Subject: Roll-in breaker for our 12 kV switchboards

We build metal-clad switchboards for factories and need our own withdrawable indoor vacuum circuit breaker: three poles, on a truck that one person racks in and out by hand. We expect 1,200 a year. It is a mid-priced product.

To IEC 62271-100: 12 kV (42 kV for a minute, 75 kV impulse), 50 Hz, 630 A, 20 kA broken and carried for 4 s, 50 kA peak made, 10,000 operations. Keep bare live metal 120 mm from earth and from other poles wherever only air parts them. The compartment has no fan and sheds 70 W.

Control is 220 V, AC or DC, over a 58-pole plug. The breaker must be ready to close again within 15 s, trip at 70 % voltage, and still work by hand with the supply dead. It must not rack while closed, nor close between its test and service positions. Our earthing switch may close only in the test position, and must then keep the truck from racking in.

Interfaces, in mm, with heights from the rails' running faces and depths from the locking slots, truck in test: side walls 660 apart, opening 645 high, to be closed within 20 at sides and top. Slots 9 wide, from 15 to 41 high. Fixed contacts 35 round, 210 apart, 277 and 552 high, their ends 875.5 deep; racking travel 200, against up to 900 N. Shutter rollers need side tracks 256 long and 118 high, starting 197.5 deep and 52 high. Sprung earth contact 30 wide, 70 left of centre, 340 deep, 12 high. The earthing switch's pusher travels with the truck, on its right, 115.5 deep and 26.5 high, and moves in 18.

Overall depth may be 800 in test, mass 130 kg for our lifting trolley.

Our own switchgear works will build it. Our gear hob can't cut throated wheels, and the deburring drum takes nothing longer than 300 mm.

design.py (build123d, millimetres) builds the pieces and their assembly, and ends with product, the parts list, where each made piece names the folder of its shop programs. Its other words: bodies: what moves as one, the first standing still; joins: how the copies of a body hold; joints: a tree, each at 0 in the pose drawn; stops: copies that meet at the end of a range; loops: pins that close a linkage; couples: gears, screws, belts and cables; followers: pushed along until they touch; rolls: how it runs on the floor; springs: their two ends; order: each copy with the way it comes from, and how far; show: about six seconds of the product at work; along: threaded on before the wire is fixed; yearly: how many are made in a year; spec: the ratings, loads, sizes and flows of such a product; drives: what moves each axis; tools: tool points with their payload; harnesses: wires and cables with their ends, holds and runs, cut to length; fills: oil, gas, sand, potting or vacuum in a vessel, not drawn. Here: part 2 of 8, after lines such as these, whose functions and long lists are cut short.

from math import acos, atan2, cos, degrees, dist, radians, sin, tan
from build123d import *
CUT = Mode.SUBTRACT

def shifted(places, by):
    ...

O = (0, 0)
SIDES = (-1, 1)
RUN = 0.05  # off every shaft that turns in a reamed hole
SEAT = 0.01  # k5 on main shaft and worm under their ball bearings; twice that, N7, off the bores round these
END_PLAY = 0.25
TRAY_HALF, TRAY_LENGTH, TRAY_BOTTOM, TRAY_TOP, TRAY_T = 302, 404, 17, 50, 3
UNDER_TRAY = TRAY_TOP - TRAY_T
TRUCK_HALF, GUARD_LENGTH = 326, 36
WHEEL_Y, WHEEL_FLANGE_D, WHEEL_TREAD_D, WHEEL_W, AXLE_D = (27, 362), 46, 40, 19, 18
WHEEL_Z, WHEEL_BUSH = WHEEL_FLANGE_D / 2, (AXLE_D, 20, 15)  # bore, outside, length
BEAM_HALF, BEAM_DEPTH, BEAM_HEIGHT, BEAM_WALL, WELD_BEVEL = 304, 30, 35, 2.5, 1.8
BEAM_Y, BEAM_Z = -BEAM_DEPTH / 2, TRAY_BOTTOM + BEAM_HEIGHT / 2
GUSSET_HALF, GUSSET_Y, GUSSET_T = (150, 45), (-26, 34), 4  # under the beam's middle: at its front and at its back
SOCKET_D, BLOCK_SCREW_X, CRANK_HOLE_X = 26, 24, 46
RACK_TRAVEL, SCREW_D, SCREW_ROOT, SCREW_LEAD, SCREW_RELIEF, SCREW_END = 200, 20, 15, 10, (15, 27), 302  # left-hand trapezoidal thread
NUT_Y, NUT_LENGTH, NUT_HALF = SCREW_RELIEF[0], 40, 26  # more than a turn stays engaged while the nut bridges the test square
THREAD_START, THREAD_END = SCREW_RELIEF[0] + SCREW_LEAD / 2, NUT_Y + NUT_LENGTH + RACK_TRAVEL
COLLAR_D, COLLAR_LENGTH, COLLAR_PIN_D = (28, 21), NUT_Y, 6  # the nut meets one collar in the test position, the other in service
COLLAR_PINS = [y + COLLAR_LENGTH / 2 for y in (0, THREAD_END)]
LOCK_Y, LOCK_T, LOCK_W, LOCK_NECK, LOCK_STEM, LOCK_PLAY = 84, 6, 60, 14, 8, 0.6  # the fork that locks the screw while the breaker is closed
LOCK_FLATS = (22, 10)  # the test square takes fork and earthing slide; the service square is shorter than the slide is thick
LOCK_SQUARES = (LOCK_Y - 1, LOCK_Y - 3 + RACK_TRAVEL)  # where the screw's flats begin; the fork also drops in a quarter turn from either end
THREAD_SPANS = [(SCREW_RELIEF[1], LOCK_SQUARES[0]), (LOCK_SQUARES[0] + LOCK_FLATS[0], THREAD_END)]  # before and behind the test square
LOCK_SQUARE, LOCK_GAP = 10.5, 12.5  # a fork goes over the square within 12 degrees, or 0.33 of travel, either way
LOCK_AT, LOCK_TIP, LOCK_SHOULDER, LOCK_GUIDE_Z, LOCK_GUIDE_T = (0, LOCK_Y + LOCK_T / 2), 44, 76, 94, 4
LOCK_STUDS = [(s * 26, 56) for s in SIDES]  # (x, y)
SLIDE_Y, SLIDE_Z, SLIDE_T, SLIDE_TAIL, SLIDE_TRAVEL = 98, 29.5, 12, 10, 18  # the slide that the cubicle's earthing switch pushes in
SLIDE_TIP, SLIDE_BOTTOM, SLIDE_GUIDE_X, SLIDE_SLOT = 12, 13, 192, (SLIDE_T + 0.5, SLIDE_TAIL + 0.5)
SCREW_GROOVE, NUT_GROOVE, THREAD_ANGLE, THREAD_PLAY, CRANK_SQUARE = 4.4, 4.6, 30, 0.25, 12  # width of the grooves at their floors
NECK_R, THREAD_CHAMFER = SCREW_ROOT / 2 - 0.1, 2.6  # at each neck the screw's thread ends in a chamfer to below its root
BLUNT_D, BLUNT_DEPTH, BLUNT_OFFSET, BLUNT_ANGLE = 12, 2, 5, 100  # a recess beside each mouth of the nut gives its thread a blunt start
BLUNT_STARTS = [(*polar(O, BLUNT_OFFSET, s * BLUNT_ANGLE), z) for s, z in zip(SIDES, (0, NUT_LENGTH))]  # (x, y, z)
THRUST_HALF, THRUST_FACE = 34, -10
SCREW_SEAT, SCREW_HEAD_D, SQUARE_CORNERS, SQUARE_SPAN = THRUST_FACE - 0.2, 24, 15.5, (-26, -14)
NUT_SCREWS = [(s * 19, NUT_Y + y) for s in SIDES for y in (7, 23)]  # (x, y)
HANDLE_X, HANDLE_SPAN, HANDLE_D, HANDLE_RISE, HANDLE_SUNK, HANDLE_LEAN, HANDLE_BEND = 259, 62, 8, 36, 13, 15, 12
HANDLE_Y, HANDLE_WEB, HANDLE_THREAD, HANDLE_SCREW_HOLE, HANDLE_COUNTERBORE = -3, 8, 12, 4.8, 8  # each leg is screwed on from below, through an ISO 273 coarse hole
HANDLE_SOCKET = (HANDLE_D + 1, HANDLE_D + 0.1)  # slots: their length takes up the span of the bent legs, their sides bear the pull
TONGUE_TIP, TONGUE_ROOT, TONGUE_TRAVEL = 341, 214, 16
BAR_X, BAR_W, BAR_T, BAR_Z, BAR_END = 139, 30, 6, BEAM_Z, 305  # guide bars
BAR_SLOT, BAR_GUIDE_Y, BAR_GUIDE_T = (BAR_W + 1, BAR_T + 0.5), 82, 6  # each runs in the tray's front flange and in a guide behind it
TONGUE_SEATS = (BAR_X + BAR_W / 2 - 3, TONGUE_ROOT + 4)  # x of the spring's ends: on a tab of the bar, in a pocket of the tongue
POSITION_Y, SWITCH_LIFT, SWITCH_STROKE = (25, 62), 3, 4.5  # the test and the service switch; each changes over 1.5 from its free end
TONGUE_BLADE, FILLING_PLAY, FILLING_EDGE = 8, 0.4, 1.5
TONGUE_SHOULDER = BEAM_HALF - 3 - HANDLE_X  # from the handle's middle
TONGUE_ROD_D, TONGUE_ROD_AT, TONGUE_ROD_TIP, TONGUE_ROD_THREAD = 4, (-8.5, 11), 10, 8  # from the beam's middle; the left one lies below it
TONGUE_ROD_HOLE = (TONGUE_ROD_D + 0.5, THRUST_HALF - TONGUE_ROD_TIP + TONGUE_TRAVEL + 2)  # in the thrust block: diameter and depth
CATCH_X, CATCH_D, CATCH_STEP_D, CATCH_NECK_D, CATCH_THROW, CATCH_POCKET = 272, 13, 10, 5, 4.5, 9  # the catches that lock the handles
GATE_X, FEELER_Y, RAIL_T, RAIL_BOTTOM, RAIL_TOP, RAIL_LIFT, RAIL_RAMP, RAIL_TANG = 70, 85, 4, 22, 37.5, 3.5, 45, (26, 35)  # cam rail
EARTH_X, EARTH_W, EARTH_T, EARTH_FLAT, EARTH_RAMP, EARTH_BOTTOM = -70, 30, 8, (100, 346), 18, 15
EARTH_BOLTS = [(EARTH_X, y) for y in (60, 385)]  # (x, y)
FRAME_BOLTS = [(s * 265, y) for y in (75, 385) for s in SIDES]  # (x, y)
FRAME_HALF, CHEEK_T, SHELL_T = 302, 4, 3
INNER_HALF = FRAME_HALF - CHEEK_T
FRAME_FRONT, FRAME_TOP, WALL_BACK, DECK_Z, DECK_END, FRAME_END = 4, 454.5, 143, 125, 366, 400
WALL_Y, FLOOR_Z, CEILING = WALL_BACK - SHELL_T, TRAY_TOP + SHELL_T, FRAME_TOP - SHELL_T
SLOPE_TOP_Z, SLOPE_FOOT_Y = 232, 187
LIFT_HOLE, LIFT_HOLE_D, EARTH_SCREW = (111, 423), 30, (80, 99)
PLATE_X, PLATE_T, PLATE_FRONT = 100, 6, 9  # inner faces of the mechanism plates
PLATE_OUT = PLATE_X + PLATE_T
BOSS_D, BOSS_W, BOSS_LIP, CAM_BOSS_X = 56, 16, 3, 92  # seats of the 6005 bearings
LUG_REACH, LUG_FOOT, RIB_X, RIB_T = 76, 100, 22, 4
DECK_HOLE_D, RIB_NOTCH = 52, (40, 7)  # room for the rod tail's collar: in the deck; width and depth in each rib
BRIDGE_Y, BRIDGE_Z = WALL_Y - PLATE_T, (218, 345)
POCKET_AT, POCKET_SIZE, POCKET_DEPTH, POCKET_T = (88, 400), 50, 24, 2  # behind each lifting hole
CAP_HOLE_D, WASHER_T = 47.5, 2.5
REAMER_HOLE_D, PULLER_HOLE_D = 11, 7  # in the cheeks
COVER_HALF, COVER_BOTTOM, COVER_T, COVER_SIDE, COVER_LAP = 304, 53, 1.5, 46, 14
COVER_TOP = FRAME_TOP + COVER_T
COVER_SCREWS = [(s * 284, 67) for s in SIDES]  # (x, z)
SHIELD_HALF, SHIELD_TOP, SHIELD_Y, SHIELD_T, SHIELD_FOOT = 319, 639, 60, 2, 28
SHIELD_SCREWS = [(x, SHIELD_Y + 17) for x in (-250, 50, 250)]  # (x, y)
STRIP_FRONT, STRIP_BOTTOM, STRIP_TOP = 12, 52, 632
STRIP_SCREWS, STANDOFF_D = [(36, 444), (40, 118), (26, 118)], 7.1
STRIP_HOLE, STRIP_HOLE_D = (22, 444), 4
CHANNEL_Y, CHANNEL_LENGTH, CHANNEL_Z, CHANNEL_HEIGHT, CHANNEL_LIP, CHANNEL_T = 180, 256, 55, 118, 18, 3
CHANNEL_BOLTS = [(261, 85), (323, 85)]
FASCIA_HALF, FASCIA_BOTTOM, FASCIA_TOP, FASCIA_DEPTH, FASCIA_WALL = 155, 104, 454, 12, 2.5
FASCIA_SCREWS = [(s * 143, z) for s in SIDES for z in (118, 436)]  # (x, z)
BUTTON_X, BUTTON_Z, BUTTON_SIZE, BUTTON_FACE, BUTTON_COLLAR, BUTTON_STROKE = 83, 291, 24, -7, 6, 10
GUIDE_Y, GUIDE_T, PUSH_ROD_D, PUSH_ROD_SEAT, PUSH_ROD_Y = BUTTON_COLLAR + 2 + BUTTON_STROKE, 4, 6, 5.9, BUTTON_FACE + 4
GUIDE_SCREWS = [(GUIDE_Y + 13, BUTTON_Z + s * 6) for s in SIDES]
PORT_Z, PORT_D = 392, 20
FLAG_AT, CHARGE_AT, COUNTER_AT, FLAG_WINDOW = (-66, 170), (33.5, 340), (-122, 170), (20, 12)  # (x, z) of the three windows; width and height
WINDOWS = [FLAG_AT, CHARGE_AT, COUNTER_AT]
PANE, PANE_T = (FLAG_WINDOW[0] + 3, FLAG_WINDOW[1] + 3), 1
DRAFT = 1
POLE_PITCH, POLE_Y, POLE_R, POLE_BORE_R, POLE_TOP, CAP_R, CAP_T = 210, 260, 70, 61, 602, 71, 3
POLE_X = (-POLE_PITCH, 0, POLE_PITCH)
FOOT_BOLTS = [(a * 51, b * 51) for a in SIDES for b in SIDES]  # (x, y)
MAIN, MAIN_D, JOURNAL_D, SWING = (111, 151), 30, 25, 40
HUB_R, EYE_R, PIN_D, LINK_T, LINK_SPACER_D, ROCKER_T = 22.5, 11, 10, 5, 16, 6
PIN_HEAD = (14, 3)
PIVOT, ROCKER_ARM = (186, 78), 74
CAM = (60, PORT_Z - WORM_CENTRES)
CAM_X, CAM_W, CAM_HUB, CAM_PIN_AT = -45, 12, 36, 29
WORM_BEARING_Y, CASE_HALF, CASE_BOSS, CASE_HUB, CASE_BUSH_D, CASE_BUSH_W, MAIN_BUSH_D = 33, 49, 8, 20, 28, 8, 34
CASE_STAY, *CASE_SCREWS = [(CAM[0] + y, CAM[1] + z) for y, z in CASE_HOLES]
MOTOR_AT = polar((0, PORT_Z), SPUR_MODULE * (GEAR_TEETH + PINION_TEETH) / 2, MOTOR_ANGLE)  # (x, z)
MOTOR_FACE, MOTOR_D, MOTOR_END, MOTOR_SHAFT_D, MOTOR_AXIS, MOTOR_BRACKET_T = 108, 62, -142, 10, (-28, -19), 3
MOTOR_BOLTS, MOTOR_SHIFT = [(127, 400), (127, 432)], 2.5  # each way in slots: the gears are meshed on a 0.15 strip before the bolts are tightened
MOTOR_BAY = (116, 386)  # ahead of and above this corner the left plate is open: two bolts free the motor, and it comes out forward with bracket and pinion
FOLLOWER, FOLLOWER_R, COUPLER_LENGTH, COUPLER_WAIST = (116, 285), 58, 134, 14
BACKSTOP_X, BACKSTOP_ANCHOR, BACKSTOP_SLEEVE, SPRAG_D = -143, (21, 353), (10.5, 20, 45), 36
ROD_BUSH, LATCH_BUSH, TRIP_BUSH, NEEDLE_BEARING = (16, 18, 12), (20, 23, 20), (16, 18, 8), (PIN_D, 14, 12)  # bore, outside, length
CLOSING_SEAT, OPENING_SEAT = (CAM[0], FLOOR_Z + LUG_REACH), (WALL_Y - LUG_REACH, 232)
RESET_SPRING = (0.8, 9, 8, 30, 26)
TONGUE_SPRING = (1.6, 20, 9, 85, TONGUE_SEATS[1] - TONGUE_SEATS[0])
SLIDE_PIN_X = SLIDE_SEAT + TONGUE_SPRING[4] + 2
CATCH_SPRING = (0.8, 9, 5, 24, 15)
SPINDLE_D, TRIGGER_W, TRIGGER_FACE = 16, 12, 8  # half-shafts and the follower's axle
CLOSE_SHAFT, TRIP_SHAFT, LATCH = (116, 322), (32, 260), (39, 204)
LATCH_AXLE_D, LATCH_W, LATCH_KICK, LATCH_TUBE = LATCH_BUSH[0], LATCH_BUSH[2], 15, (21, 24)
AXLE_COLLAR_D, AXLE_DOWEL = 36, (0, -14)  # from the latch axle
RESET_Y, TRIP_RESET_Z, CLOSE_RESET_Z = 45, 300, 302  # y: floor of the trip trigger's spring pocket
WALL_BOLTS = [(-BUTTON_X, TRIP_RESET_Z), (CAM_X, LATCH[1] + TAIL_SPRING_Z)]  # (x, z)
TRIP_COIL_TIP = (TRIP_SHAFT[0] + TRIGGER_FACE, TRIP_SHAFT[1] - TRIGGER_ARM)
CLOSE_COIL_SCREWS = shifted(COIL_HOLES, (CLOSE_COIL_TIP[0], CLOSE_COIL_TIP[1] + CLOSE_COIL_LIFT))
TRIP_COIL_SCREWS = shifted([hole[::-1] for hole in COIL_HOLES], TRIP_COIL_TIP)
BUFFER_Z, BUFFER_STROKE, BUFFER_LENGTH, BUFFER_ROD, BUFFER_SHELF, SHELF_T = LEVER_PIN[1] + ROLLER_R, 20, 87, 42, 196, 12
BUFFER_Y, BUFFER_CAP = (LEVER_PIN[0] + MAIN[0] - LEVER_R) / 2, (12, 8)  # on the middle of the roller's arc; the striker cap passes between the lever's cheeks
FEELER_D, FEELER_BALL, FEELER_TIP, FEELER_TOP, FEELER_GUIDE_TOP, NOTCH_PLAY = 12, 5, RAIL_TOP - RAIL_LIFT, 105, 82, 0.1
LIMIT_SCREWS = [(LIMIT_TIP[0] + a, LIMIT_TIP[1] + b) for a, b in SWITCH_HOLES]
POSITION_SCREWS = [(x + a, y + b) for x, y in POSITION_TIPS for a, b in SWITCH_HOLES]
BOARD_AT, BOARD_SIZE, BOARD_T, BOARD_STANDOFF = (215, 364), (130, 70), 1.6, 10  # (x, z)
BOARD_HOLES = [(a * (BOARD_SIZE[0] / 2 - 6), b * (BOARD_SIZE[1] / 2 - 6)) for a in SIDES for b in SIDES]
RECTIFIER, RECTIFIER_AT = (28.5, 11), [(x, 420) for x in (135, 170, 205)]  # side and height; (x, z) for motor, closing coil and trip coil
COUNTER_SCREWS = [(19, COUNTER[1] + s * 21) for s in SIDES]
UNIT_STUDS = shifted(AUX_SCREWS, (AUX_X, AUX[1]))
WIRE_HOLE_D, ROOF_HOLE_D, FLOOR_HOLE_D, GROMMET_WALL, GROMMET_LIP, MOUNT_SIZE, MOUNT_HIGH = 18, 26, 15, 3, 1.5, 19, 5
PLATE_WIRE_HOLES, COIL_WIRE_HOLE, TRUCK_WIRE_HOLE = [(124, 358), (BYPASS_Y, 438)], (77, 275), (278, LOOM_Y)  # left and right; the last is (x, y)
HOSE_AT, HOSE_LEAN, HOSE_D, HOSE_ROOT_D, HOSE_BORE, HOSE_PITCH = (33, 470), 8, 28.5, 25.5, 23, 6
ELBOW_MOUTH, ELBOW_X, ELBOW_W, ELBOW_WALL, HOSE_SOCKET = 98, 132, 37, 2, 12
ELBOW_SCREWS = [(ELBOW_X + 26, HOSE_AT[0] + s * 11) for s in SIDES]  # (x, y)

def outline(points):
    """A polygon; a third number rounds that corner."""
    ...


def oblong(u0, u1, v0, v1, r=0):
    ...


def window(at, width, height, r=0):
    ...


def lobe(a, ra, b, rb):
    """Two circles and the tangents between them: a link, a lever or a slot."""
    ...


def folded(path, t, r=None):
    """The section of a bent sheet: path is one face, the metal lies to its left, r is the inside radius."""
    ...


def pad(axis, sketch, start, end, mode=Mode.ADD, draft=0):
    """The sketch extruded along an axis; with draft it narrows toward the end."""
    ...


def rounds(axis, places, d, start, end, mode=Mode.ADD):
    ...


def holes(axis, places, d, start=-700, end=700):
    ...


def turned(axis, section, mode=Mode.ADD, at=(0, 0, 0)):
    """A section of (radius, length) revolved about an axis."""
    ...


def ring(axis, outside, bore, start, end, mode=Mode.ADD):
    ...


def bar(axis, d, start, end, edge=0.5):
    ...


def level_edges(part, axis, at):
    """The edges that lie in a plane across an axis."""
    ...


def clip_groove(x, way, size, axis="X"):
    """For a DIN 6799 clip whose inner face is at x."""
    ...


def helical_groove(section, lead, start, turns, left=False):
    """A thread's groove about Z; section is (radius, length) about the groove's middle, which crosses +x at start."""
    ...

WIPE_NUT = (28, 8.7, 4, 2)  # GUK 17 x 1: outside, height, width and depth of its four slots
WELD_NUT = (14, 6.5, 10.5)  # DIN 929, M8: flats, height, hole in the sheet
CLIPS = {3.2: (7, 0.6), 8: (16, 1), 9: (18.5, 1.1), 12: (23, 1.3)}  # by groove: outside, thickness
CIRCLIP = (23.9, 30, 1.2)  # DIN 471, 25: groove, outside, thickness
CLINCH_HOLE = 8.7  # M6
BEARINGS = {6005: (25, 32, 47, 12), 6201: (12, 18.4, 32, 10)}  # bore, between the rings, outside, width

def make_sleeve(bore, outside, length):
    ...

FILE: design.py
def make_circlip():
    groove, outside, t = CIRCLIP
    lugs = [(outside / 2 - 0.6, s * 3.2) for s in SIDES]
    with BuildPart() as part:
        ring("Z", outside, groove, 0, t)
        rounds("Z", lugs, 4.4, 0, t)
        holes("Z", lugs, 2)
        pad("Z", oblong(0, outside, -0.7, 0.7), 0, t, CUT)
    return part.part


def make_clinch_nut():
    with BuildPart() as part:
        turned("Z", [(3, -0.9), (CLINCH_HOLE / 2, -0.9), (CLINCH_HOLE / 2, 0), (5.5, 0), (5.5, 4), (3, 4)])
    return part.part


def make_clip(size):
    outside, t = CLIPS[size]
    with BuildPart() as part:
        ring("Z", outside, size, 0, t)
        pad("Z", oblong(0, outside, -0.42 * size, 0.42 * size), 0, t, CUT)
    return part.part


def coil_spring(sizes):
    wire, outside, _, _, fitted = sizes
    return make_sleeve(outside - 2 * wire, outside, fitted)


def headed_pin(grip):
    """A hardened link pin along X, its grip centred, the head at -x and a clip groove at +x."""
    r = (PIN_D - RUN) / 2
    with BuildPart() as part:
        turned("X", [(0, -grip / 2 - PIN_HEAD[1]), (PIN_HEAD[0] / 2, -grip / 2 - PIN_HEAD[1], 0.5), (PIN_HEAD[0] / 2, -grip / 2, 0.3), (r, -grip / 2), (r, grip / 2 + 3), (r - 0.5, grip / 2 + 3.5), (0, grip / 2 + 3.5)])
        clip_groove(grip / 2, 1, 8)
    return part.part


# ======== Truck

def make_tray():
    relief = TRAY_HALF - 3 * TRAY_T
    with BuildPart() as part:
        pad("Y", folded([(TRAY_HALF, TRAY_BOTTOM), (TRAY_HALF, TRAY_TOP), (-TRAY_HALF, TRAY_TOP), (-TRAY_HALF, TRAY_BOTTOM)], TRAY_T), 0, TRAY_LENGTH)
        for y in (0, TRAY_LENGTH):
            pad("Z", window((0, y), 2 * (relief + TRAY_T), 16), UNDER_TRAY, TRAY_TOP, CUT)
        pad("X", folded([(TRAY_LENGTH, TRAY_BOTTOM), (TRAY_LENGTH, TRAY_TOP), (0, TRAY_TOP), (0, TRAY_BOTTOM + 1)], TRAY_T), -relief, relief)
        axles = [(y, WHEEL_Z) for y in WHEEL_Y]
        for s in SIDES:
            rounds("X", axles, 28, s * (TRAY_HALF - TRAY_T), s * TRAY_HALF)
            pad("Y", window((s * BAR_X, BAR_Z), *BAR_SLOT), 0, TRAY_T, CUT)
        holes("X", axles, 10.2)
        pad("Y", oblong(GATE_X - RAIL_T, GATE_X + RAIL_T, RAIL_BOTTOM - 0.25, RAIL_TOP + 0.25, 1), 0, TRAY_T, CUT)
        holes("Z", [(GATE_X, FEELER_Y)], FEELER_D + 3)
        pad("Y", oblong(-NUT_HALF - 1, NUT_HALF + 1, TRAY_BOTTOM, TRAY_TOP), 0, 12, CUT)  # the racking nut passes here
        pad("Z", window(O, COLLAR_D[0] + 3, 2 * COLLAR_LENGTH + 2), UNDER_TRAY, TRAY_TOP, CUT)
        holes("Z", FRAME_BOLTS + EARTH_BOLTS[1:], 11)
        holes("Z", NUT_SCREWS, 6.6)
        pad("Z", oblong(EARTH_X - EARTH_W / 2 - 2, EARTH_X + EARTH_W / 2 + 2, EARTH_BOLTS[0][1] - 20, EARTH_FLAT[0] - 12, 2), UNDER_TRAY, TRAY_TOP, CUT)  # the earthing shoe's foot passes here
        pad("X", window((SLIDE_Y, SLIDE_Z), *SLIDE_SLOT), TRAY_HALF - TRAY_T, TRAY_HALF, CUT)
        holes("Z", [(x, POLE_Y) for x in POLE_X], WIPE_NUT[0] + 14)
        pad("Z", window(LOCK_AT, LOCK_W + 4, LOCK_T + 4, 1), UNDER_TRAY, TRAY_TOP, CUT)
        holes("Z", [TRUCK_WIRE_HOLE], FLOOR_HOLE_D + 5)  # way of the position switches' wires
        holes("Z", POSITION_SCREWS, 3)
    return part.part


def wheel_guard(side):
    wide, high = TRUCK_HALF - TRAY_HALF, TRAY_TOP - TRAY_BOTTOM
    with BuildPart() as part:
        pad("X", folded([(GUARD_LENGTH, 0), (0, 0), (0, -high)], TRAY_T), 0, wide - 2 * TRAY_T)
        pad("Y", folded([(wide, -high), (wide, 0), (0, 0)], TRAY_T), 2 * TRAY_T, GUARD_LENGTH)
        pad("Y", oblong(0, wide - TRAY_T - 0.5, -high, -2 * TRAY_T - 1), 0, TRAY_T)
        pad("X", oblong(0, GUARD_LENGTH, -high, -2 * TRAY_T - 1), wide - TRAY_T, wide)
        if side < 0:
            mirror(about=Plane.YZ, mode=Mode.REPLACE)
    return part.part


def make_left_wheel_guard():
    return wheel_guard(-1)


def make_right_wheel_guard():
    return wheel_guard(1)


def make_wheel():
    seat = WHEEL_BUSH[1] / 2
    with BuildPart() as part:
        turned("Z", [(seat, 0), (WHEEL_FLANGE_D / 2, 0, 0.5), (WHEEL_FLANGE_D / 2, 3, 0.5), (WHEEL_TREAD_D / 2, 4), (WHEEL_TREAD_D / 2, WHEEL_W, 1.5),
                     (13, WHEEL_W), (13, WHEEL_BUSH[2]), (seat, WHEEL_BUSH[2])])
    return part.part


def make_wheel_axle():
    neck, r = WHEEL_BUSH[2] + 2 * END_PLAY, (AXLE_D - RUN) / 2
    with BuildPart() as part:
        turned("Z", [(5, 0), (r, 0), (r, neck), (12, neck), (12, neck + 4, 0.5), (5, neck + 4)])
        pad("Z", window(O, 26, 2), neck + 2, neck + 4, CUT)
    return part.part


def make_front_beam():
    with BuildPart() as part:
        pad("X", window(O, BEAM_DEPTH, BEAM_HEIGHT, 4), -BEAM_HALF, BEAM_HALF)
        pad("X", window(O, BEAM_DEPTH - 2 * BEAM_WALL, BEAM_HEIGHT - 2 * BEAM_WALL, 4 - BEAM_WALL), -BEAM_HALF, BEAM_HALF, CUT)
        pad("Y", window((GATE_X, sum(RAIL_TANG) / 2 - BEAM_Z), RAIL_T + 0.4, RAIL_TANG[1] - RAIL_TANG[0] + RAIL_T, RAIL_T / 2 + 0.2), 0, BEAM_DEPTH, CUT)
        for s in SIDES:
            pad("Y", window((s * BAR_X, BAR_Z - BEAM_Z), BAR_W + BAR_T, BAR_T + 0.2, BAR_T / 2 - 0.5), 0, BEAM_DEPTH, CUT)
        chamfer(part.faces().sort_by(Axis.Y)[-1].inner_wires().edges(), WELD_BEVEL)  # these welds are dressed flush, since the tray butts here
        holes("Y", [O], SOCKET_D, -BEAM_DEPTH, 0)
        holes("Y", [O], SCREW_D + 1, 0, BEAM_DEPTH)
        holes("Y", [(s * BLOCK_SCREW_X, 0) for s in SIDES], 5.5, -BEAM_DEPTH, 0)
        holes("Y", [(CRANK_HOLE_X, 0)], 8, -BEAM_DEPTH, 0)  # takes the racking crank's peg
        for s in SIDES:
            pad("Y", lobe((s * (CATCH_X - TONGUE_TRAVEL - 1), 0), CATCH_NECK_D / 2 + 0.5, (s * TONGUE_TIP, 0), CATCH_NECK_D / 2 + 0.5), 0, BEAM_DEPTH, CUT)
            holes("Y", [(s * CATCH_X, 0)], CATCH_STEP_D + 1, 0, BEAM_DEPTH)
            for leg in SIDES:
                x = HANDLE_X + leg * HANDLE_SPAN / 2
                pad("Z", window((s * (x - TONGUE_TRAVEL / 2), HANDLE_Y), TONGUE_TRAVEL + HANDLE_D, HANDLE_D + 2.5, 4), 0, BEAM_HEIGHT, CUT)
                holes("Z", [(s * x, HANDLE_Y + (BEAM_HEIGHT - BEAM_WALL) * tan(radians(HANDLE_LEAN)))], 9, -BEAM_HEIGHT, 0)
    return part.part


def make_beam_gusset():
    """Makes up for the screw's holes in the beam: 45 MPa under the 900 N of racking, and yield at 7 kN, or 28 N m on the crank."""
    (wide, narrow), (front, back) = GUSSET_HALF, GUSSET_Y
    half = [(wide, front, 2), (wide, -2, 2), (narrow, back, 10)]
    with BuildPart() as part:
        pad("Z", outline(half + [(-x, y, r) for x, y, r in half[::-1]]), -GUSSET_T, 0)
    return part.part


def beam_filling():
    """The section of what slides in the beam."""
    y, z = (size / 2 - BEAM_WALL - FILLING_PLAY / 2 for size in (BEAM_DEPTH, BEAM_HEIGHT))
    half = [(y, z - FILLING_EDGE), (y - FILLING_EDGE, z), (FILLING_EDGE - y, z), (-y, z - FILLING_EDGE)]
    return outline(half + [(-u, -v) for u, v in half])


def make_thrust_block():
    with BuildPart() as part:
        pad("X", beam_filling(), -THRUST_HALF, THRUST_HALF)
        holes("Y", [O], SCREW_D)
        holes("Y", [O], SCREW_HEAD_D + 1, -BEAM_DEPTH, THRUST_FACE - BEAM_Y)
        holes("Y", [(s * BLOCK_SCREW_X, 0) for s in SIDES], 5, -BEAM_DEPTH, 2)
        for s in SIDES:
            holes("X", [(TONGUE_ROD_AT[0], s * TONGUE_ROD_AT[1])], TONGUE_ROD_HOLE[0], s * (THRUST_HALF - TONGUE_ROD_HOLE[1]), s * THRUST_HALF)
    return part.part


def thread_groove(floor, wide, mouth):
    """The section of a trapezoidal groove, from the radius of its floor to that of its mouth."""
    half = wide / 2 + abs(mouth - floor) * tan(radians(THREAD_ANGLE / 2))
    return [(floor, -wide / 2), (mouth, -half), (mouth, half), (floor, wide / 2)]


def make_racking_screw():
    """Along Z from the beam's back; the square in front takes the crank, the two behind the locking fork, and the first of these also the earthing slide."""
    r, root, seat = (SCREW_D - RUN) / 2, SCREW_ROOT / 2, SCREW_SEAT
    with BuildSketch() as square:
        Rectangle(CRANK_SQUARE, CRANK_SQUARE)
        Circle(SQUARE_CORNERS / 2, mode=Mode.INTERSECT)
    with BuildSketch() as flats:
        Circle(SCREW_D)
        Rectangle(LOCK_SQUARE, LOCK_SQUARE, mode=CUT)
    with BuildPart() as part:
        crests = [p for start, end in THREAD_SPANS for p in ((NECK_R, start), (r, start + THREAD_CHAMFER), (r, end - THREAD_CHAMFER), (NECK_R, end))]
        turned("Z", [(0, SCREW_RELIEF[1]), *crests, (0, THREAD_END)])
        helical_groove(thread_groove(root, SCREW_GROOVE, r + 0.5), SCREW_LEAD, THREAD_START, THREAD_END // SCREW_LEAD - 1, left=True)
        turned("Z", [(0, SQUARE_SPAN[1]), (SCREW_HEAD_D / 2, SQUARE_SPAN[1]), (SCREW_HEAD_D / 2, seat), (r, seat), (r, SCREW_RELIEF[0]), (NECK_R, SCREW_RELIEF[0]), (NECK_R, SCREW_RELIEF[1]), (0, SCREW_RELIEF[1])])
        rounds("Z", [O], 2 * NECK_R, THREAD_END, SCREW_END)
        pad("Z", square.sketch, *SQUARE_SPAN)
        for start, length in zip(LOCK_SQUARES, LOCK_FLATS):
            pad("Z", flats.sketch, start, start + length, CUT)
        holes("X", [(0, z) for z in COLLAR_PINS], COLLAR_PIN_D)
    return part.part


def pinned_collar(outside, bore, start):
    with BuildPart() as part:
        ring("Z", outside, bore, start, COLLAR_LENGTH)
        holes("X", [(0, COLLAR_LENGTH / 2)], COLLAR_PIN_D)
    return part.part


def make_screw_collar():
    return pinned_collar(COLLAR_D[0], SCREW_D, 0.1)


def make_stop_collar():
    return pinned_collar(COLLAR_D[1], SCREW_ROOT, 0)


def make_racking_nut():
    """Along Z; its -y face is screwed under the tray."""
    r, root = SCREW_D / 2 + THREAD_PLAY, SCREW_ROOT / 2 + THREAD_PLAY
    with BuildPart() as part:
        pad("Z", oblong(-NUT_HALF, NUT_HALF, BEAM_Z - UNDER_TRAY, 15), 0, NUT_LENGTH)
        holes("Z", [O], 2 * root)
        helical_groove(thread_groove(r, NUT_GROOVE, root - 0.5), SCREW_LEAD, -SCREW_LEAD, NUT_LENGTH // SCREW_LEAD + 2, left=True)
        with Locations(*BLUNT_STARTS):
            Cylinder(BLUNT_D / 2, 2 * BLUNT_DEPTH, mode=CUT)
        holes("Y", shifted(NUT_SCREWS, (0, -NUT_Y)), 6)
    return part.part


HANDLE_SEAT = Location((0, HANDLE_Y, BEAM_HEIGHT / 2 - BEAM_WALL / 2), (HANDLE_LEAN, 0, 0))
HANDLE_SCREW_SEAT = HANDLE_SEAT * Location((0, 0, -HANDLE_SUNK - HANDLE_WEB), (180, 0, 0))


def locking_tongue(side):
    """About the handle's middle; the tongue enters the cubicle's rail, 682 over both."""
    tip, shoulder, edge = TONGUE_TIP - HANDLE_X, TONGUE_SHOULDER, BEAM_HEIGHT / 2 - BEAM_WALL - FILLING_PLAY / 2
    with BuildPart() as part:
        pad("X", beam_filling(), TONGUE_ROOT - HANDLE_X, shoulder)
        pad("Y", outline([(shoulder - 1, -edge), (tip, -edge, 3), (tip, 9, 9), (shoulder, 9, 5.5), (shoulder, edge), (shoulder - 1, edge)]), -TONGUE_BLADE / 2, TONGUE_BLADE / 2)
        holes("X", [(0, BAR_Z - BEAM_Z)], TONGUE_SPRING[1] + 1, TONGUE_ROOT - HANDLE_X, TONGUE_SEATS[1] - HANDLE_X)
        holes("X", [(TONGUE_ROD_AT[0], side * TONGUE_ROD_AT[1])], TONGUE_ROD_D, TONGUE_ROOT - HANDLE_X, TONGUE_ROOT - HANDLE_X + TONGUE_ROD_THREAD + 3)
        holes("Y", [(CATCH_X - HANDLE_X, 0)], CATCH_D, -BEAM_Y - CATCH_POCKET - CATCH_SPRING[4], BEAM_DEPTH)
        with BuildSketch(Plane(HANDLE_SEAT)):
            with GridLocations(HANDLE_SPAN, 1, 2, 1):
                SlotOverall(*HANDLE_SOCKET)
        extrude(amount=HANDLE_SUNK, both=True, mode=CUT)
        with Locations(HANDLE_SCREW_SEAT):
            with GridLocations(HANDLE_SPAN, 1, 2, 1):
                Cylinder(HANDLE_SCREW_HOLE / 2, BEAM_HEIGHT, mode=CUT)
                Cylinder(HANDLE_COUNTERBORE / 2, BEAM_HEIGHT, align=(Align.CENTER, Align.CENTER, Align.MIN), mode=CUT)
        if side < 0:
            mirror(about=Plane.YZ, mode=Mode.REPLACE)
    return part.part


def make_left_tongue():
    return locking_tongue(-1)


def make_right_tongue():
    return locking_tongue(1)


def make_tongue_rod():
    """From the tongue's root, where it is thread-locked. Until the tongue is home its tip lies across the crank's socket."""
    with BuildPart() as part:
        bar("Z", TONGUE_ROD_D, -TONGUE_ROD_THREAD, TONGUE_ROOT - TONGUE_ROD_TIP)
    return part.part


def make_handle():
    half = HANDLE_SPAN / 2
    with BuildPart() as part:
        with BuildLine(Plane.XZ):
            FilletPolyline((-half, -HANDLE_SUNK), (-half, HANDLE_RISE), (half, HANDLE_RISE), (half, -HANDLE_SUNK), radius=HANDLE_BEND)
        with BuildSketch(Plane((-half, 0, -HANDLE_SUNK))):
            Circle(HANDLE_D / 2)
        sweep()
        holes("Z", [(s * half, 0) for s in SIDES], 4, -HANDLE_SUNK, HANDLE_THREAD - HANDLE_SUNK)
    return part.part


def make_tongue_spring():
    return coil_spring(TONGUE_SPRING)


def make_tongue_catch():
    """From its tip. The tray presses it in; once the truck leaves the test position its step enters the beam's keyhole and locks the handle."""
    neck, step, r, collar = CATCH_NECK_D / 2, CATCH_STEP_D / 2, CATCH_D / 2 - 2 * RUN, -BEAM_WALL - CATCH_THROW
    pocket, rise = (CATCH_SPRING[1] + 0.5) / 2, -BEAM_WALL - 1.5
    with BuildPart() as part:
        turned("Y", [O, (neck, 0, 1), (neck, rise), (step, rise, 0.5), (step, collar), (r, collar), (r, collar - 10), (pocket, collar - 10), (pocket, -CATCH_POCKET), (0, -CATCH_POCKET)])
    return part.part


def make_catch_spring():
    return coil_spring(CATCH_SPRING)


def make_cam_rail():
    """Its two notches let the feeler down in the test and the service position, and fit its ball end closely."""
    floor, end = FEELER_D / 2 - FEELER_BALL * (1 - tan(radians(RAIL_RAMP / 2))) + NOTCH_PLAY, FEELER_Y + RACK_TRAVEL + 25
    mouth = floor + RAIL_LIFT / tan(radians(RAIL_RAMP))
    notches = [(y + dy, z) for y in (FEELER_Y, FEELER_Y + RACK_TRAVEL) for dy, z in ((-mouth, RAIL_TOP), (-floor, FEELER_TIP), (floor, FEELER_TIP), (mouth, RAIL_TOP))]
    tang = [(0, RAIL_BOTTOM), (0, RAIL_TANG[0]), (-8, RAIL_TANG[0]), (-8, RAIL_TANG[1]), (0, RAIL_TANG[1]), (0, RAIL_TOP)]
    with BuildPart() as part:
        pad("X", outline([*tang, *notches, (end, RAIL_TOP, 5), (end, RAIL_BOTTOM, 5)]), -RAIL_T / 2, RAIL_T / 2)
    return part.part


def make_guide_bar():
    """At each end of the travel the plunger of one position switch drops into a notch."""
    half, floor, mouth = BAR_W / 2, 1.5, 7.5
    notches = [(half - depth, y + dy) for y in (POSITION_Y[0], POSITION_Y[1] + RACK_TRAVEL) for dy, depth in ((-mouth, 0), (-floor, SWITCH_LIFT), (floor, SWITCH_LIFT), (mouth, 0))]
    with BuildPart() as part:
        pad("Z", outline([(-half, BEAM_WALL - BEAM_DEPTH), (half, BEAM_WALL - BEAM_DEPTH), *notches, (half, BAR_END - 12), (half - 4, BAR_END), (4 - half, BAR_END), (-half, BAR_END - 12)]), -BAR_T / 2, BAR_T / 2)
        for s in SIDES:
            for side in SIDES:
                pad("Z", window((s * half, BEAM_Y + side * 10.5), 2 * (BAR_X + half - TONGUE_SEATS[0]), 6), -BAR_T, BAR_T, CUT)
    return part.part


def hanging_guide(slot, z):
    """About what slides in it at the height z; it is welded under the tray."""
    half, low = (size / 2 + 9 for size in slot)
    low = min(low, z - TRAY_BOTTOM + 1)
    with BuildPart() as part:
        pad("Y", outline([(-half, -low, 5), (half, -low, 5), (half, UNDER_TRAY - z), (-half, UNDER_TRAY - z)]), 0, BAR_GUIDE_T)
        pad("Y", window(O, *slot), 0, BAR_GUIDE_T, CUT)
    return part.part


def make_bar_guide():
    return hanging_guide(BAR_SLOT, BAR_Z)


def make_slide_guide():
    return hanging_guide(SLIDE_SLOT, SLIDE_Z)


def make_earthing_slide():
    """Closing the cubicle's earthing switch pushes its tail in flush, and its fork then locks the racking screw.
    Away from the test position the fork meets the round of the screw, being too thick for the service square, and the switch can't be closed."""
    gap, top, throat, end = LOCK_GAP / 2, UNDER_TRAY - 0.3, SLIDE_TRAVEL + LOCK_GAP / 2 + 1, TRAY_HALF + SLIDE_TRAVEL
    under, over = (SLIDE_Z + s * SLIDE_TAIL / 2 for s in SIDES)
    jaw = [(SLIDE_TIP, gap + 1, 0), (SLIDE_TIP + 1, gap, 0), (throat, gap, 1)]
    fork = [(x, BEAM_Z + s * z, r) for s in SIDES for x, z, r in jaw[::-s]]
    tail = [(SLIDE_GUIDE_X, over), (end, over, 5), (end, under, 5), (SLIDE_GUIDE_X, under)]
    with BuildPart() as part:
        pad("Y", outline([(SLIDE_TIP, SLIDE_BOTTOM, 2), *fork, (SLIDE_TIP, top, 2), (SLIDE_GUIDE_X, top, 5), *tail, (SLIDE_GUIDE_X, SLIDE_BOTTOM, 1)]), -SLIDE_T / 2, SLIDE_T / 2)
        for x, wide, low, high, play in ((GATE_X, RAIL_T, RAIL_BOTTOM, RAIL_TOP, 0.7), (BAR_X, BAR_W, BAR_Z - BAR_T / 2, BAR_Z + BAR_T / 2, 1.5)):  # cam rail and guide bar pass through
            pad("Y", oblong(x - wide / 2 - 1.5, x + wide / 2 + SLIDE_TRAVEL + 1.5, low - play, high + play, 1), -SLIDE_T, SLIDE_T, CUT)
        holes("Y", [(SLIDE_PIN_X, SLIDE_Z)], 4)
    return part.part


def make_earthing_shoe():
    """Tinned copper, 240 mm2, for 20 kA over 4 s. Its front foot lies on a bare pad of the frame's floor, its rear foot under the tray.
    The flat between them rides on the cubicle's sprung earth contact over the whole racking travel."""
    (start, end), flat = EARTH_FLAT, EARTH_BOTTOM + EARTH_T
    (_, front), (_, rear) = EARTH_BOLTS
    top = [(rear + 12, UNDER_TRAY), (end + EARTH_RAMP, UNDER_TRAY), (end, flat), (start, flat), (start - EARTH_RAMP, TRAY_TOP), (front - 17, TRAY_TOP)]
    with BuildPart() as part:
        pad("X", folded(top, EARTH_T), -EARTH_W / 2, EARTH_W / 2)
        holes("Z", [(0, front), (0, rear)], 11)
    return part.part


# ======== Frame: one weldment

def make_cheek():
    with BuildPart() as part:
        pad("X", outline([(FRAME_FRONT, TRAY_TOP), (FRAME_END, TRAY_TOP), (FRAME_END, DECK_Z, 4), (SLOPE_FOOT_Y, DECK_Z, 6), (WALL_BACK + 2, SLOPE_TOP_Z, 20),
                          (WALL_BACK + 2, FRAME_TOP, 2), (FRAME_FRONT, FRAME_TOP)]), -CHEEK_T / 2, CHEEK_T / 2)
        holes("X", [LIFT_HOLE], LIFT_HOLE_D)
        holes("X", [MAIN], CAP_HOLE_D)
        holes("X", STRIP_SCREWS, STANDOFF_D)
        holes("X", CHANNEL_BOLTS, WELD_NUT[2])
        holes("X", [EARTH_SCREW], 6.6)
        holes("X", [PIVOT], REAMER_HOLE_D)
        holes("X", [OPENING_SEAT], PULLER_HOLE_D)
        for axis, d in ((TRIP_SHAFT, SPINDLE_D), (LATCH, LATCH_AXLE_D)):  # the latch spindles go in here
            holes("X", [axis], d + 1)
    return part.part

def make_frame_shell():
    """Roof, back wall, pole deck and rear foot in one folded sheet."""
    wall = (WALL_Y, WALL_BACK)
    with BuildPart() as part:
        pad("X", folded([(FRAME_END, FLOOR_Z), (DECK_END, FLOOR_Z), (DECK_END, DECK_Z), (WALL_BACK, DECK_Z), (WALL_BACK, FRAME_TOP), (FRAME_FRONT, FRAME_TOP)], SHELL_T), -INNER_HALF, INNER_HALF)
        holes("Z", [(x, POLE_Y) for x in POLE_X], DECK_HOLE_D)
        holes("Z", [p for x in POLE_X for p in shifted(FOOT_BOLTS, (x, POLE_Y))], 9)
        holes("Z", FRAME_BOLTS[2:] + EARTH_BOLTS[1:], 11)
        holes("Z", SHIELD_SCREWS, CLINCH_HOLE)
        holes("Z", [(ELBOW_X, HOSE_AT[0])], ROOF_HOLE_D)
        holes("Z", ELBOW_SCREWS, STANDOFF_D)
        holes("Y", WALL_BOLTS, 6.6, *wall)
        holes("Y", UNIT_STUDS + RECTIFIER_AT, 4, *wall)
        holes("Y", shifted(BOARD_HOLES, BOARD_AT), STANDOFF_D, *wall)
    return part.part


def make_frame_floor():
    with BuildPart() as part:
        pad("X", folded([(COVER_T, 73), (COVER_T, TRAY_TOP), (WALL_Y, TRAY_TOP)], SHELL_T), -INNER_HALF, INNER_HALF)
        rounds("Y", COVER_SCREWS, 20, COVER_T, COVER_T + SHELL_T)
        holes("Y", COVER_SCREWS, STANDOFF_D)
        holes("Z", FRAME_BOLTS[:2] + EARTH_BOLTS[:1], 11)
        holes("Z", NUT_SCREWS, 12)
        holes("Z", [(GATE_X, FEELER_Y)], 18.3)
        pad("Z", window(LOCK_AT, LOCK_W + 2 * LOCK_PLAY, LOCK_T + LOCK_PLAY), TRAY_TOP, FLOOR_Z, CUT)
        holes("Z", LOCK_STUDS, 6)
        holes("Z", POSITION_SCREWS, 5)
        holes("Z", [TRUCK_WIRE_HOLE], FLOOR_HOLE_D)
    return part.part


def mechanism_plate(stock):
    """What the two plates have in common; stock is what the laser leaves in the bearing's seat."""
    pad("X", outline([(PLATE_FRONT, FLOOR_Z), (WALL_Y, FLOOR_Z), (WALL_Y, CEILING - 6), (WALL_Y - 6, CEILING), (PLATE_FRONT, CEILING)]), -PLATE_T / 2, PLATE_T / 2)
    holes("X", [MAIN], MAIN_BUSH_D)
    holes("X", [CAM], BOSS_D - 2 * stock)
    holes("X", [LATCH], LATCH_AXLE_D)
    holes("X", [TRIP_SHAFT], TRIP_BUSH[1])
    holes("X", GUIDE_SCREWS, 4.5)


def make_left_plate(stock=0):
    with BuildPart() as part:
        mechanism_plate(stock)
        holes("X", [FOLLOWER], SPINDLE_D)
        holes("X", [(MOTOR_FACE + MOTOR_AXIS[0], MOTOR_AT[1] + MOTOR_AXIS[1])], MOTOR_D + 2 * MOTOR_SHIFT)
        pad("X", oblong(0, MOTOR_BAY[0], MOTOR_BAY[1], SHIELD_TOP, 3), -PLATE_T, PLATE_T, CUT)
        holes("X", MOTOR_BOLTS, 6)
        holes("X", HOUSING_SCREWS[0], 4)
        holes("X", COUNTER_SCREWS, 4)
        holes("X", [BACKSTOP_ANCHOR], 11)
        holes("X", TRIP_COIL_SCREWS, 4.5)
        holes("X", [PLATE_WIRE_HOLES[0], COIL_WIRE_HOLE], WIRE_HOLE_D)
        holes("X", LIMIT_SCREWS, 3)
    return part.part


def make_right_plate(stock=0):
    with BuildPart() as part:
        mechanism_plate(stock)
        pad("X", oblong(0, CAM[0], CAM[1] - 13.5, CAM[1] + 13.5), -PLATE_T, PLATE_T, CUT)  # the cam shaft swings in from the front
        holes("X", HOUSING_SCREWS[1], 4)
        holes("X", [CLOSE_SHAFT], SPINDLE_D)
        holes("X", [CLOSING_SEAT], PIN_D + 0.2)
        holes("X", [CASE_STAY], 11)
        holes("X", shifted([AXLE_DOWEL], LATCH), 4)
        holes("X", CLOSE_COIL_SCREWS, 4.5)
        holes("X", PLATE_WIRE_HOLES[1:], WIRE_HOLE_D)
    return part.part


def make_pedestal_bridge():
    """Backs the wall from plate to plate where the pedestals stand; its corner makes room for the trip coil's plunger."""
    (low, high), corner = BRIDGE_Z, (CAM_X - 12, TRIP_COIL_TIP[1] + 21)
    with BuildPart() as part:
        pad("Y", outline([(corner[0], low, 3), (PLATE_X, low), (PLATE_X, high), (-PLATE_X, high), (-PLATE_X, corner[1]), (*corner, 8)]), BRIDGE_Y, WALL_Y)
        holes("Y", WALL_BOLTS, 6.6)
        holes("Y", [(BUTTON_X, CLOSE_RESET_Z)], RESET_SPRING[1] + 1)
    return part.part


def make_bearing_boss():
    seat = BEARINGS[6005][2] / 2 - SEAT
    with BuildPart() as part:
        turned("Z", [(seat - 3, 0), (BOSS_D / 2, 0, 1), (BOSS_D / 2, BOSS_W), (seat + 1.2, BOSS_W), (seat, BOSS_W - 1), (seat, BOSS_LIP), (seat - 3, BOSS_LIP)])
    return part.part


def make_deck_rib():
    """Two under each pole carry its rocker."""
    top, end = DECK_Z - SHELL_T, DECK_END - SHELL_T
    with BuildPart() as part:
        pad("X", outline([(WALL_BACK + 4, top), (WALL_BACK + 4, top - 25), (PIVOT[0] - 16, FLOOR_Z, 10), (end, FLOOR_Z), (end, top - 6), (end - 6, top)]), -RIB_T / 2, RIB_T / 2)
        holes("X", [PIVOT], PIN_D)
        pad("X", window((POLE_Y, PIVOT[1]), 50, 34, 10), -RIB_T, RIB_T, CUT)
        pad("X", window((POLE_Y, top), RIB_NOTCH[0], 2 * RIB_NOTCH[1], 6), -RIB_T, RIB_T, CUT)
    return part.part


def make_spring_lug():
    with BuildPart() as part:
        pad("X", outline([(-LUG_FOOT / 2, -LUG_REACH), (LUG_FOOT / 2, -LUG_REACH), (11, 14, 10), (-11, 14, 10)]), -PLATE_T / 2, PLATE_T / 2)
        holes("X", [O], PIN_D + 0.2)
    return part.part


def make_buffer_shelf():
    reach = WALL_Y - BUFFER_Y
    with BuildPart() as part:
        pad("Z", outline([(-20, -20, 8), (BAR_X - PLATE_OUT, -14), (BAR_X - PLATE_OUT, 40), (8, 40, 6), (8, reach), (-20, reach)]), 0, SHELF_T)
        holes("Z", [O], 20)
    return part.part


def make_hook_pocket():
    """Leaves room for a crane hook and keeps fingers out; it stands on the cheek at z = 0."""
    bend = [(0, 0), (0, POCKET_DEPTH), (POCKET_SIZE, POCKET_DEPTH)][::-1]
    with BuildPart() as part:
        for axis in "XY":
            pad(axis, folded(bend, POCKET_T), 2.5 * POCKET_T, POCKET_SIZE)
    return part.part


def make_feeler_guide():
    top = FEELER_GUIDE_TOP - TRAY_TOP
    with BuildPart() as part:
        turned("Z", [(FEELER_D / 2, 0), (9, 0), (9, SHELL_T), (12, SHELL_T), (12, top, 1), (FEELER_D / 2, top)])
    return part.part


# ======== Covers

def make_front_cover():
    below = COVER_TOP - 2 * COVER_T - 0.5
    with BuildPart() as part:
        pad("Z", folded([(-COVER_HALF, COVER_SIDE), (-COVER_HALF, 0), (COVER_HALF, 0), (COVER_HALF, COVER_SIDE)], COVER_T), COVER_BOTTOM, below)
        for s in SIDES:
            pad("X", oblong(2 * COVER_T + 0.5, COVER_SIDE, below, COVER_TOP), s * (COVER_HALF - COVER_T), s * COVER_HALF)
        pad("X", folded([(COVER_LAP, COVER_TOP), (0, COVER_TOP), (0, below)], COVER_T), 3 * COVER_T - COVER_HALF, COVER_HALF - 3 * COVER_T)
        for y, z in STRIP_SCREWS[:2]:  # open slots slide over the side strips' spacers
            pad("X", lobe((min(p[0] for p in STRIP_SCREWS if p[1] == z), z), STANDOFF_D / 2 + 0.4, (COVER_SIDE + 5, z), STANDOFF_D / 2 + 0.4), -COVER_HALF, COVER_HALF, CUT)
        for s in SIDES:
            pad("Y", window((s * BUTTON_X, BUTTON_Z), BUTTON_SIZE + 7, BUTTON_SIZE + 7, 2), 0, COVER_T, CUT)
        for at in WINDOWS:
            pad("Y", window(at, *FLAG_WINDOW, 1.5), 0, COVER_T, CUT)
        holes("Y", [(0, PORT_Z)], PORT_D + 1)
        holes("Y", FASCIA_SCREWS, 4)
        holes("Y", COVER_SCREWS, 5.5)
    return part.part


def make_fascia():
    inside = FASCIA_WALL - FASCIA_DEPTH
    with BuildPart() as part:
        pad("Y", oblong(-FASCIA_HALF, FASCIA_HALF, FASCIA_BOTTOM, FASCIA_TOP, 4), 0, -FASCIA_DEPTH, draft=DRAFT)
        fillet(part.faces().sort_by(Axis.Y)[0].edges(), 2)
        pad("Y", oblong(FASCIA_WALL - FASCIA_HALF, FASCIA_HALF - FASCIA_WALL, FASCIA_BOTTOM + FASCIA_WALL, FASCIA_TOP - FASCIA_WALL, 1.5), 0, inside, CUT, DRAFT)
        fillet(level_edges(part, "Y", inside), 1)
        for s in SIDES:
            middle, high = (FASCIA_BOTTOM + FASCIA_TOP) / 2, FASCIA_TOP - FASCIA_BOTTOM
            pad("Y", window((s * 2 * FASCIA_HALF / 3, middle), 1.5, high - FASCIA_WALL), inside, inside + 6, draft=DRAFT)  # ribs
            pad("Y", window((0, middle + s * high / 4), 2 * FASCIA_HALF - FASCIA_WALL, 1.5), inside, inside + 6, draft=DRAFT)
            at = (s * BUTTON_X, BUTTON_Z)
            pad("Y", window(at, BUTTON_SIZE + 5.5, BUTTON_SIZE + 5.5, 4), inside, BUTTON_COLLAR, draft=DRAFT / 2)
            pad("Y", window(at, BUTTON_SIZE + 0.5, BUTTON_SIZE + 0.5, 2), BUTTON_COLLAR, -FASCIA_DEPTH, CUT, DRAFT / 2)
        for at in WINDOWS:
            pad("Y", window(at, PANE[0] + 2.6, PANE[1] + 2.6, 4), inside, 0, draft=DRAFT)
            pad("Y", window(at, *FLAG_WINDOW, 1.5), 0, -FASCIA_DEPTH, CUT, DRAFT / 2)
            pad("Y", window(at, PANE[0] + 0.3, PANE[1] + 0.3, 3), 0, -PANE_T, CUT)
        turned("Y", [(0, inside), (PORT_D / 2 + 2.2, inside), (PORT_D / 2 + 2, 0), (0, 0)], at=(0, 0, PORT_Z))
        turned("Y", [(0, -FASCIA_DEPTH), (PORT_D / 2, -FASCIA_DEPTH), (PORT_D / 2 + 0.2, 0), (0, 0)], CUT, (0, 0, PORT_Z))
        for x, z in FASCIA_SCREWS:
            turned("Y", [(1.4, inside), (4, inside), (3.8, 0), (1.4, 0)], at=(x, 0, z))
        fillet(level_edges(part, "Y", inside), 0.5)
    return part.part


def make_flag_pane():
    with BuildPart() as part:
        pad("Y", window(O, *PANE, 3), -PANE_T, 0)
    return part.part


def button_moulding():
    face, cored = BUTTON_FACE - BUTTON_COLLAR, 2.75
    floor = face + 2.4
    with BuildPart(mode=Mode.PRIVATE) as part:
        pad("Y", window(O, BUTTON_SIZE, BUTTON_SIZE, 2), 0, face, draft=DRAFT / 2)
        pad("Y", window(O, BUTTON_SIZE + 4, BUTTON_SIZE + 4, 3), 0, 2)
        pad("Y", window(O, BUTTON_SIZE - 4, BUTTON_SIZE - 4, 1), 2, floor, CUT, DRAFT / 2)
        turned("Y", [(cored, floor), (4.25, floor), (4.1, 2), (cored + 0.12, 2)])
        fillet(level_edges(part, "Y", floor), 0.5)
    return part.part


def make_button():
    """From the back of its collar; the flange keeps it behind the fascia."""
    with BuildPart() as part:
        add(button_moulding())
        holes("Y", [O], PUSH_ROD_SEAT, PUSH_ROD_Y - BUTTON_COLLAR)
    return part.part


def push_rod(reach):
    """Its knurled end is pressed into the button."""
    with BuildPart() as part:
        bar("Y", PUSH_ROD_D, 0, reach - TRIGGER_FACE - PUSH_ROD_Y)
    return part.part


def make_trip_rod():
    return push_rod(TRIP_SHAFT[0])


def make_close_rod():
    return push_rod(CLOSE_SHAFT[0])


def make_rod_guide():
    reach = PLATE_X - BUTTON_X
    with BuildPart() as part:
        pad("Z", folded([(-9, 0), (reach, 0), (reach, 22)], GUIDE_T), -12, 12)
        holes("Y", [O], PUSH_ROD_D + 0.3)
        holes("X", shifted(GUIDE_SCREWS, (-GUIDE_Y, -BUTTON_Z)), 4)
    return part.part


def make_shield():
    half = SHIELD_HALF - 2 * SHIELD_T
    with BuildPart() as part:
        pad("X", folded([(0, SHIELD_TOP - FRAME_TOP), O, (SHIELD_FOOT, 0)], SHIELD_T), -INNER_HALF, INNER_HALF)
        pad("Y", oblong(-half, half, 3 * SHIELD_T, SHIELD_TOP - FRAME_TOP), 0, SHIELD_T)
        holes("Z", shifted(SHIELD_SCREWS, (0, -SHIELD_Y)), 6.6)
    return part.part


def side_strip(side):
    """Closes the gap to the cubicle's wall."""
    with BuildPart() as part:
        pad("Z", folded([(0, STRIP_FRONT), (0, SHIELD_Y), (FRAME_HALF + 0.5 - SHIELD_HALF, SHIELD_Y)], SHIELD_T), STRIP_BOTTOM, STRIP_TOP)
        holes("X", STRIP_SCREWS, 5.5)
        holes("X", [STRIP_HOLE], STRIP_HOLE_D)
        if side < 0:
            mirror(about=Plane.YZ, mode=Mode.REPLACE)
    return part.part


def make_left_strip():
    return side_strip(-1)


def make_right_strip():
    return side_strip(1)


def shutter_channel(side):
    """The cubicle's shutter roller runs in it."""
    with BuildPart() as part:
        pad("Y", folded([(CHANNEL_LIP, CHANNEL_HEIGHT), (0, CHANNEL_HEIGHT), O, (CHANNEL_LIP, 0)], CHANNEL_T), 0, CHANNEL_LENGTH)
        fillet(part.edges().filter_by(Axis.Z).group_by(Axis.X)[-1], 6)
        holes("X", shifted(CHANNEL_BOLTS, (-CHANNEL_Y, -CHANNEL_Z)), 9)
        if side < 0:
            mirror(about=Plane.YZ, mode=Mode.REPLACE)
    return part.part


def make_left_channel():
    return shutter_channel(-1)


def make_right_channel():
    return shutter_channel(1)


def make_shaft_cap():
    """Its bead snaps behind the cheek."""
    r, tip = CAP_HOLE_D / 2, -CHEEK_T - 0.9
    with BuildPart() as part:
        turned("Z", [(0, 1), (r + 1, 1, 0.8), (r + 1, 0), (r - 0.2, 0, 0.35), (r - 0.25, 0.1 - CHEEK_T, 0.5), (r + 0.35, -CHEEK_T - 0.2), (r + 0.35, -CHEEK_T - 0.45), (r - 0.3, tip),
                     (r - 1.5, tip), (r - 1.6, -0.5, 0.5), (0, -0.5)])
    return part.part


def make_dust_plug():
    """Snaps into a lifting hole once the hook is out."""
    r, tip = LIFT_HOLE_D / 2, -CHEEK_T - 1.5
    with BuildPart() as part:
        turned("Z", [(0, tip + 1.2), (r - 1.5, tip + 1.2, 0.6), (r - 1.3, 0.8, 0.4), (r + 1, 0.8, 0.6), (r + 1, 0), (r - 0.2, 0, 0.35), (r - 0.25, 0.1 - CHEEK_T, 0.5),
                     (r + 0.3, -CHEEK_T - 0.2), (r + 0.3, -CHEEK_T - 0.45), (r - 0.5, tip), (0, tip)])
    return part.part
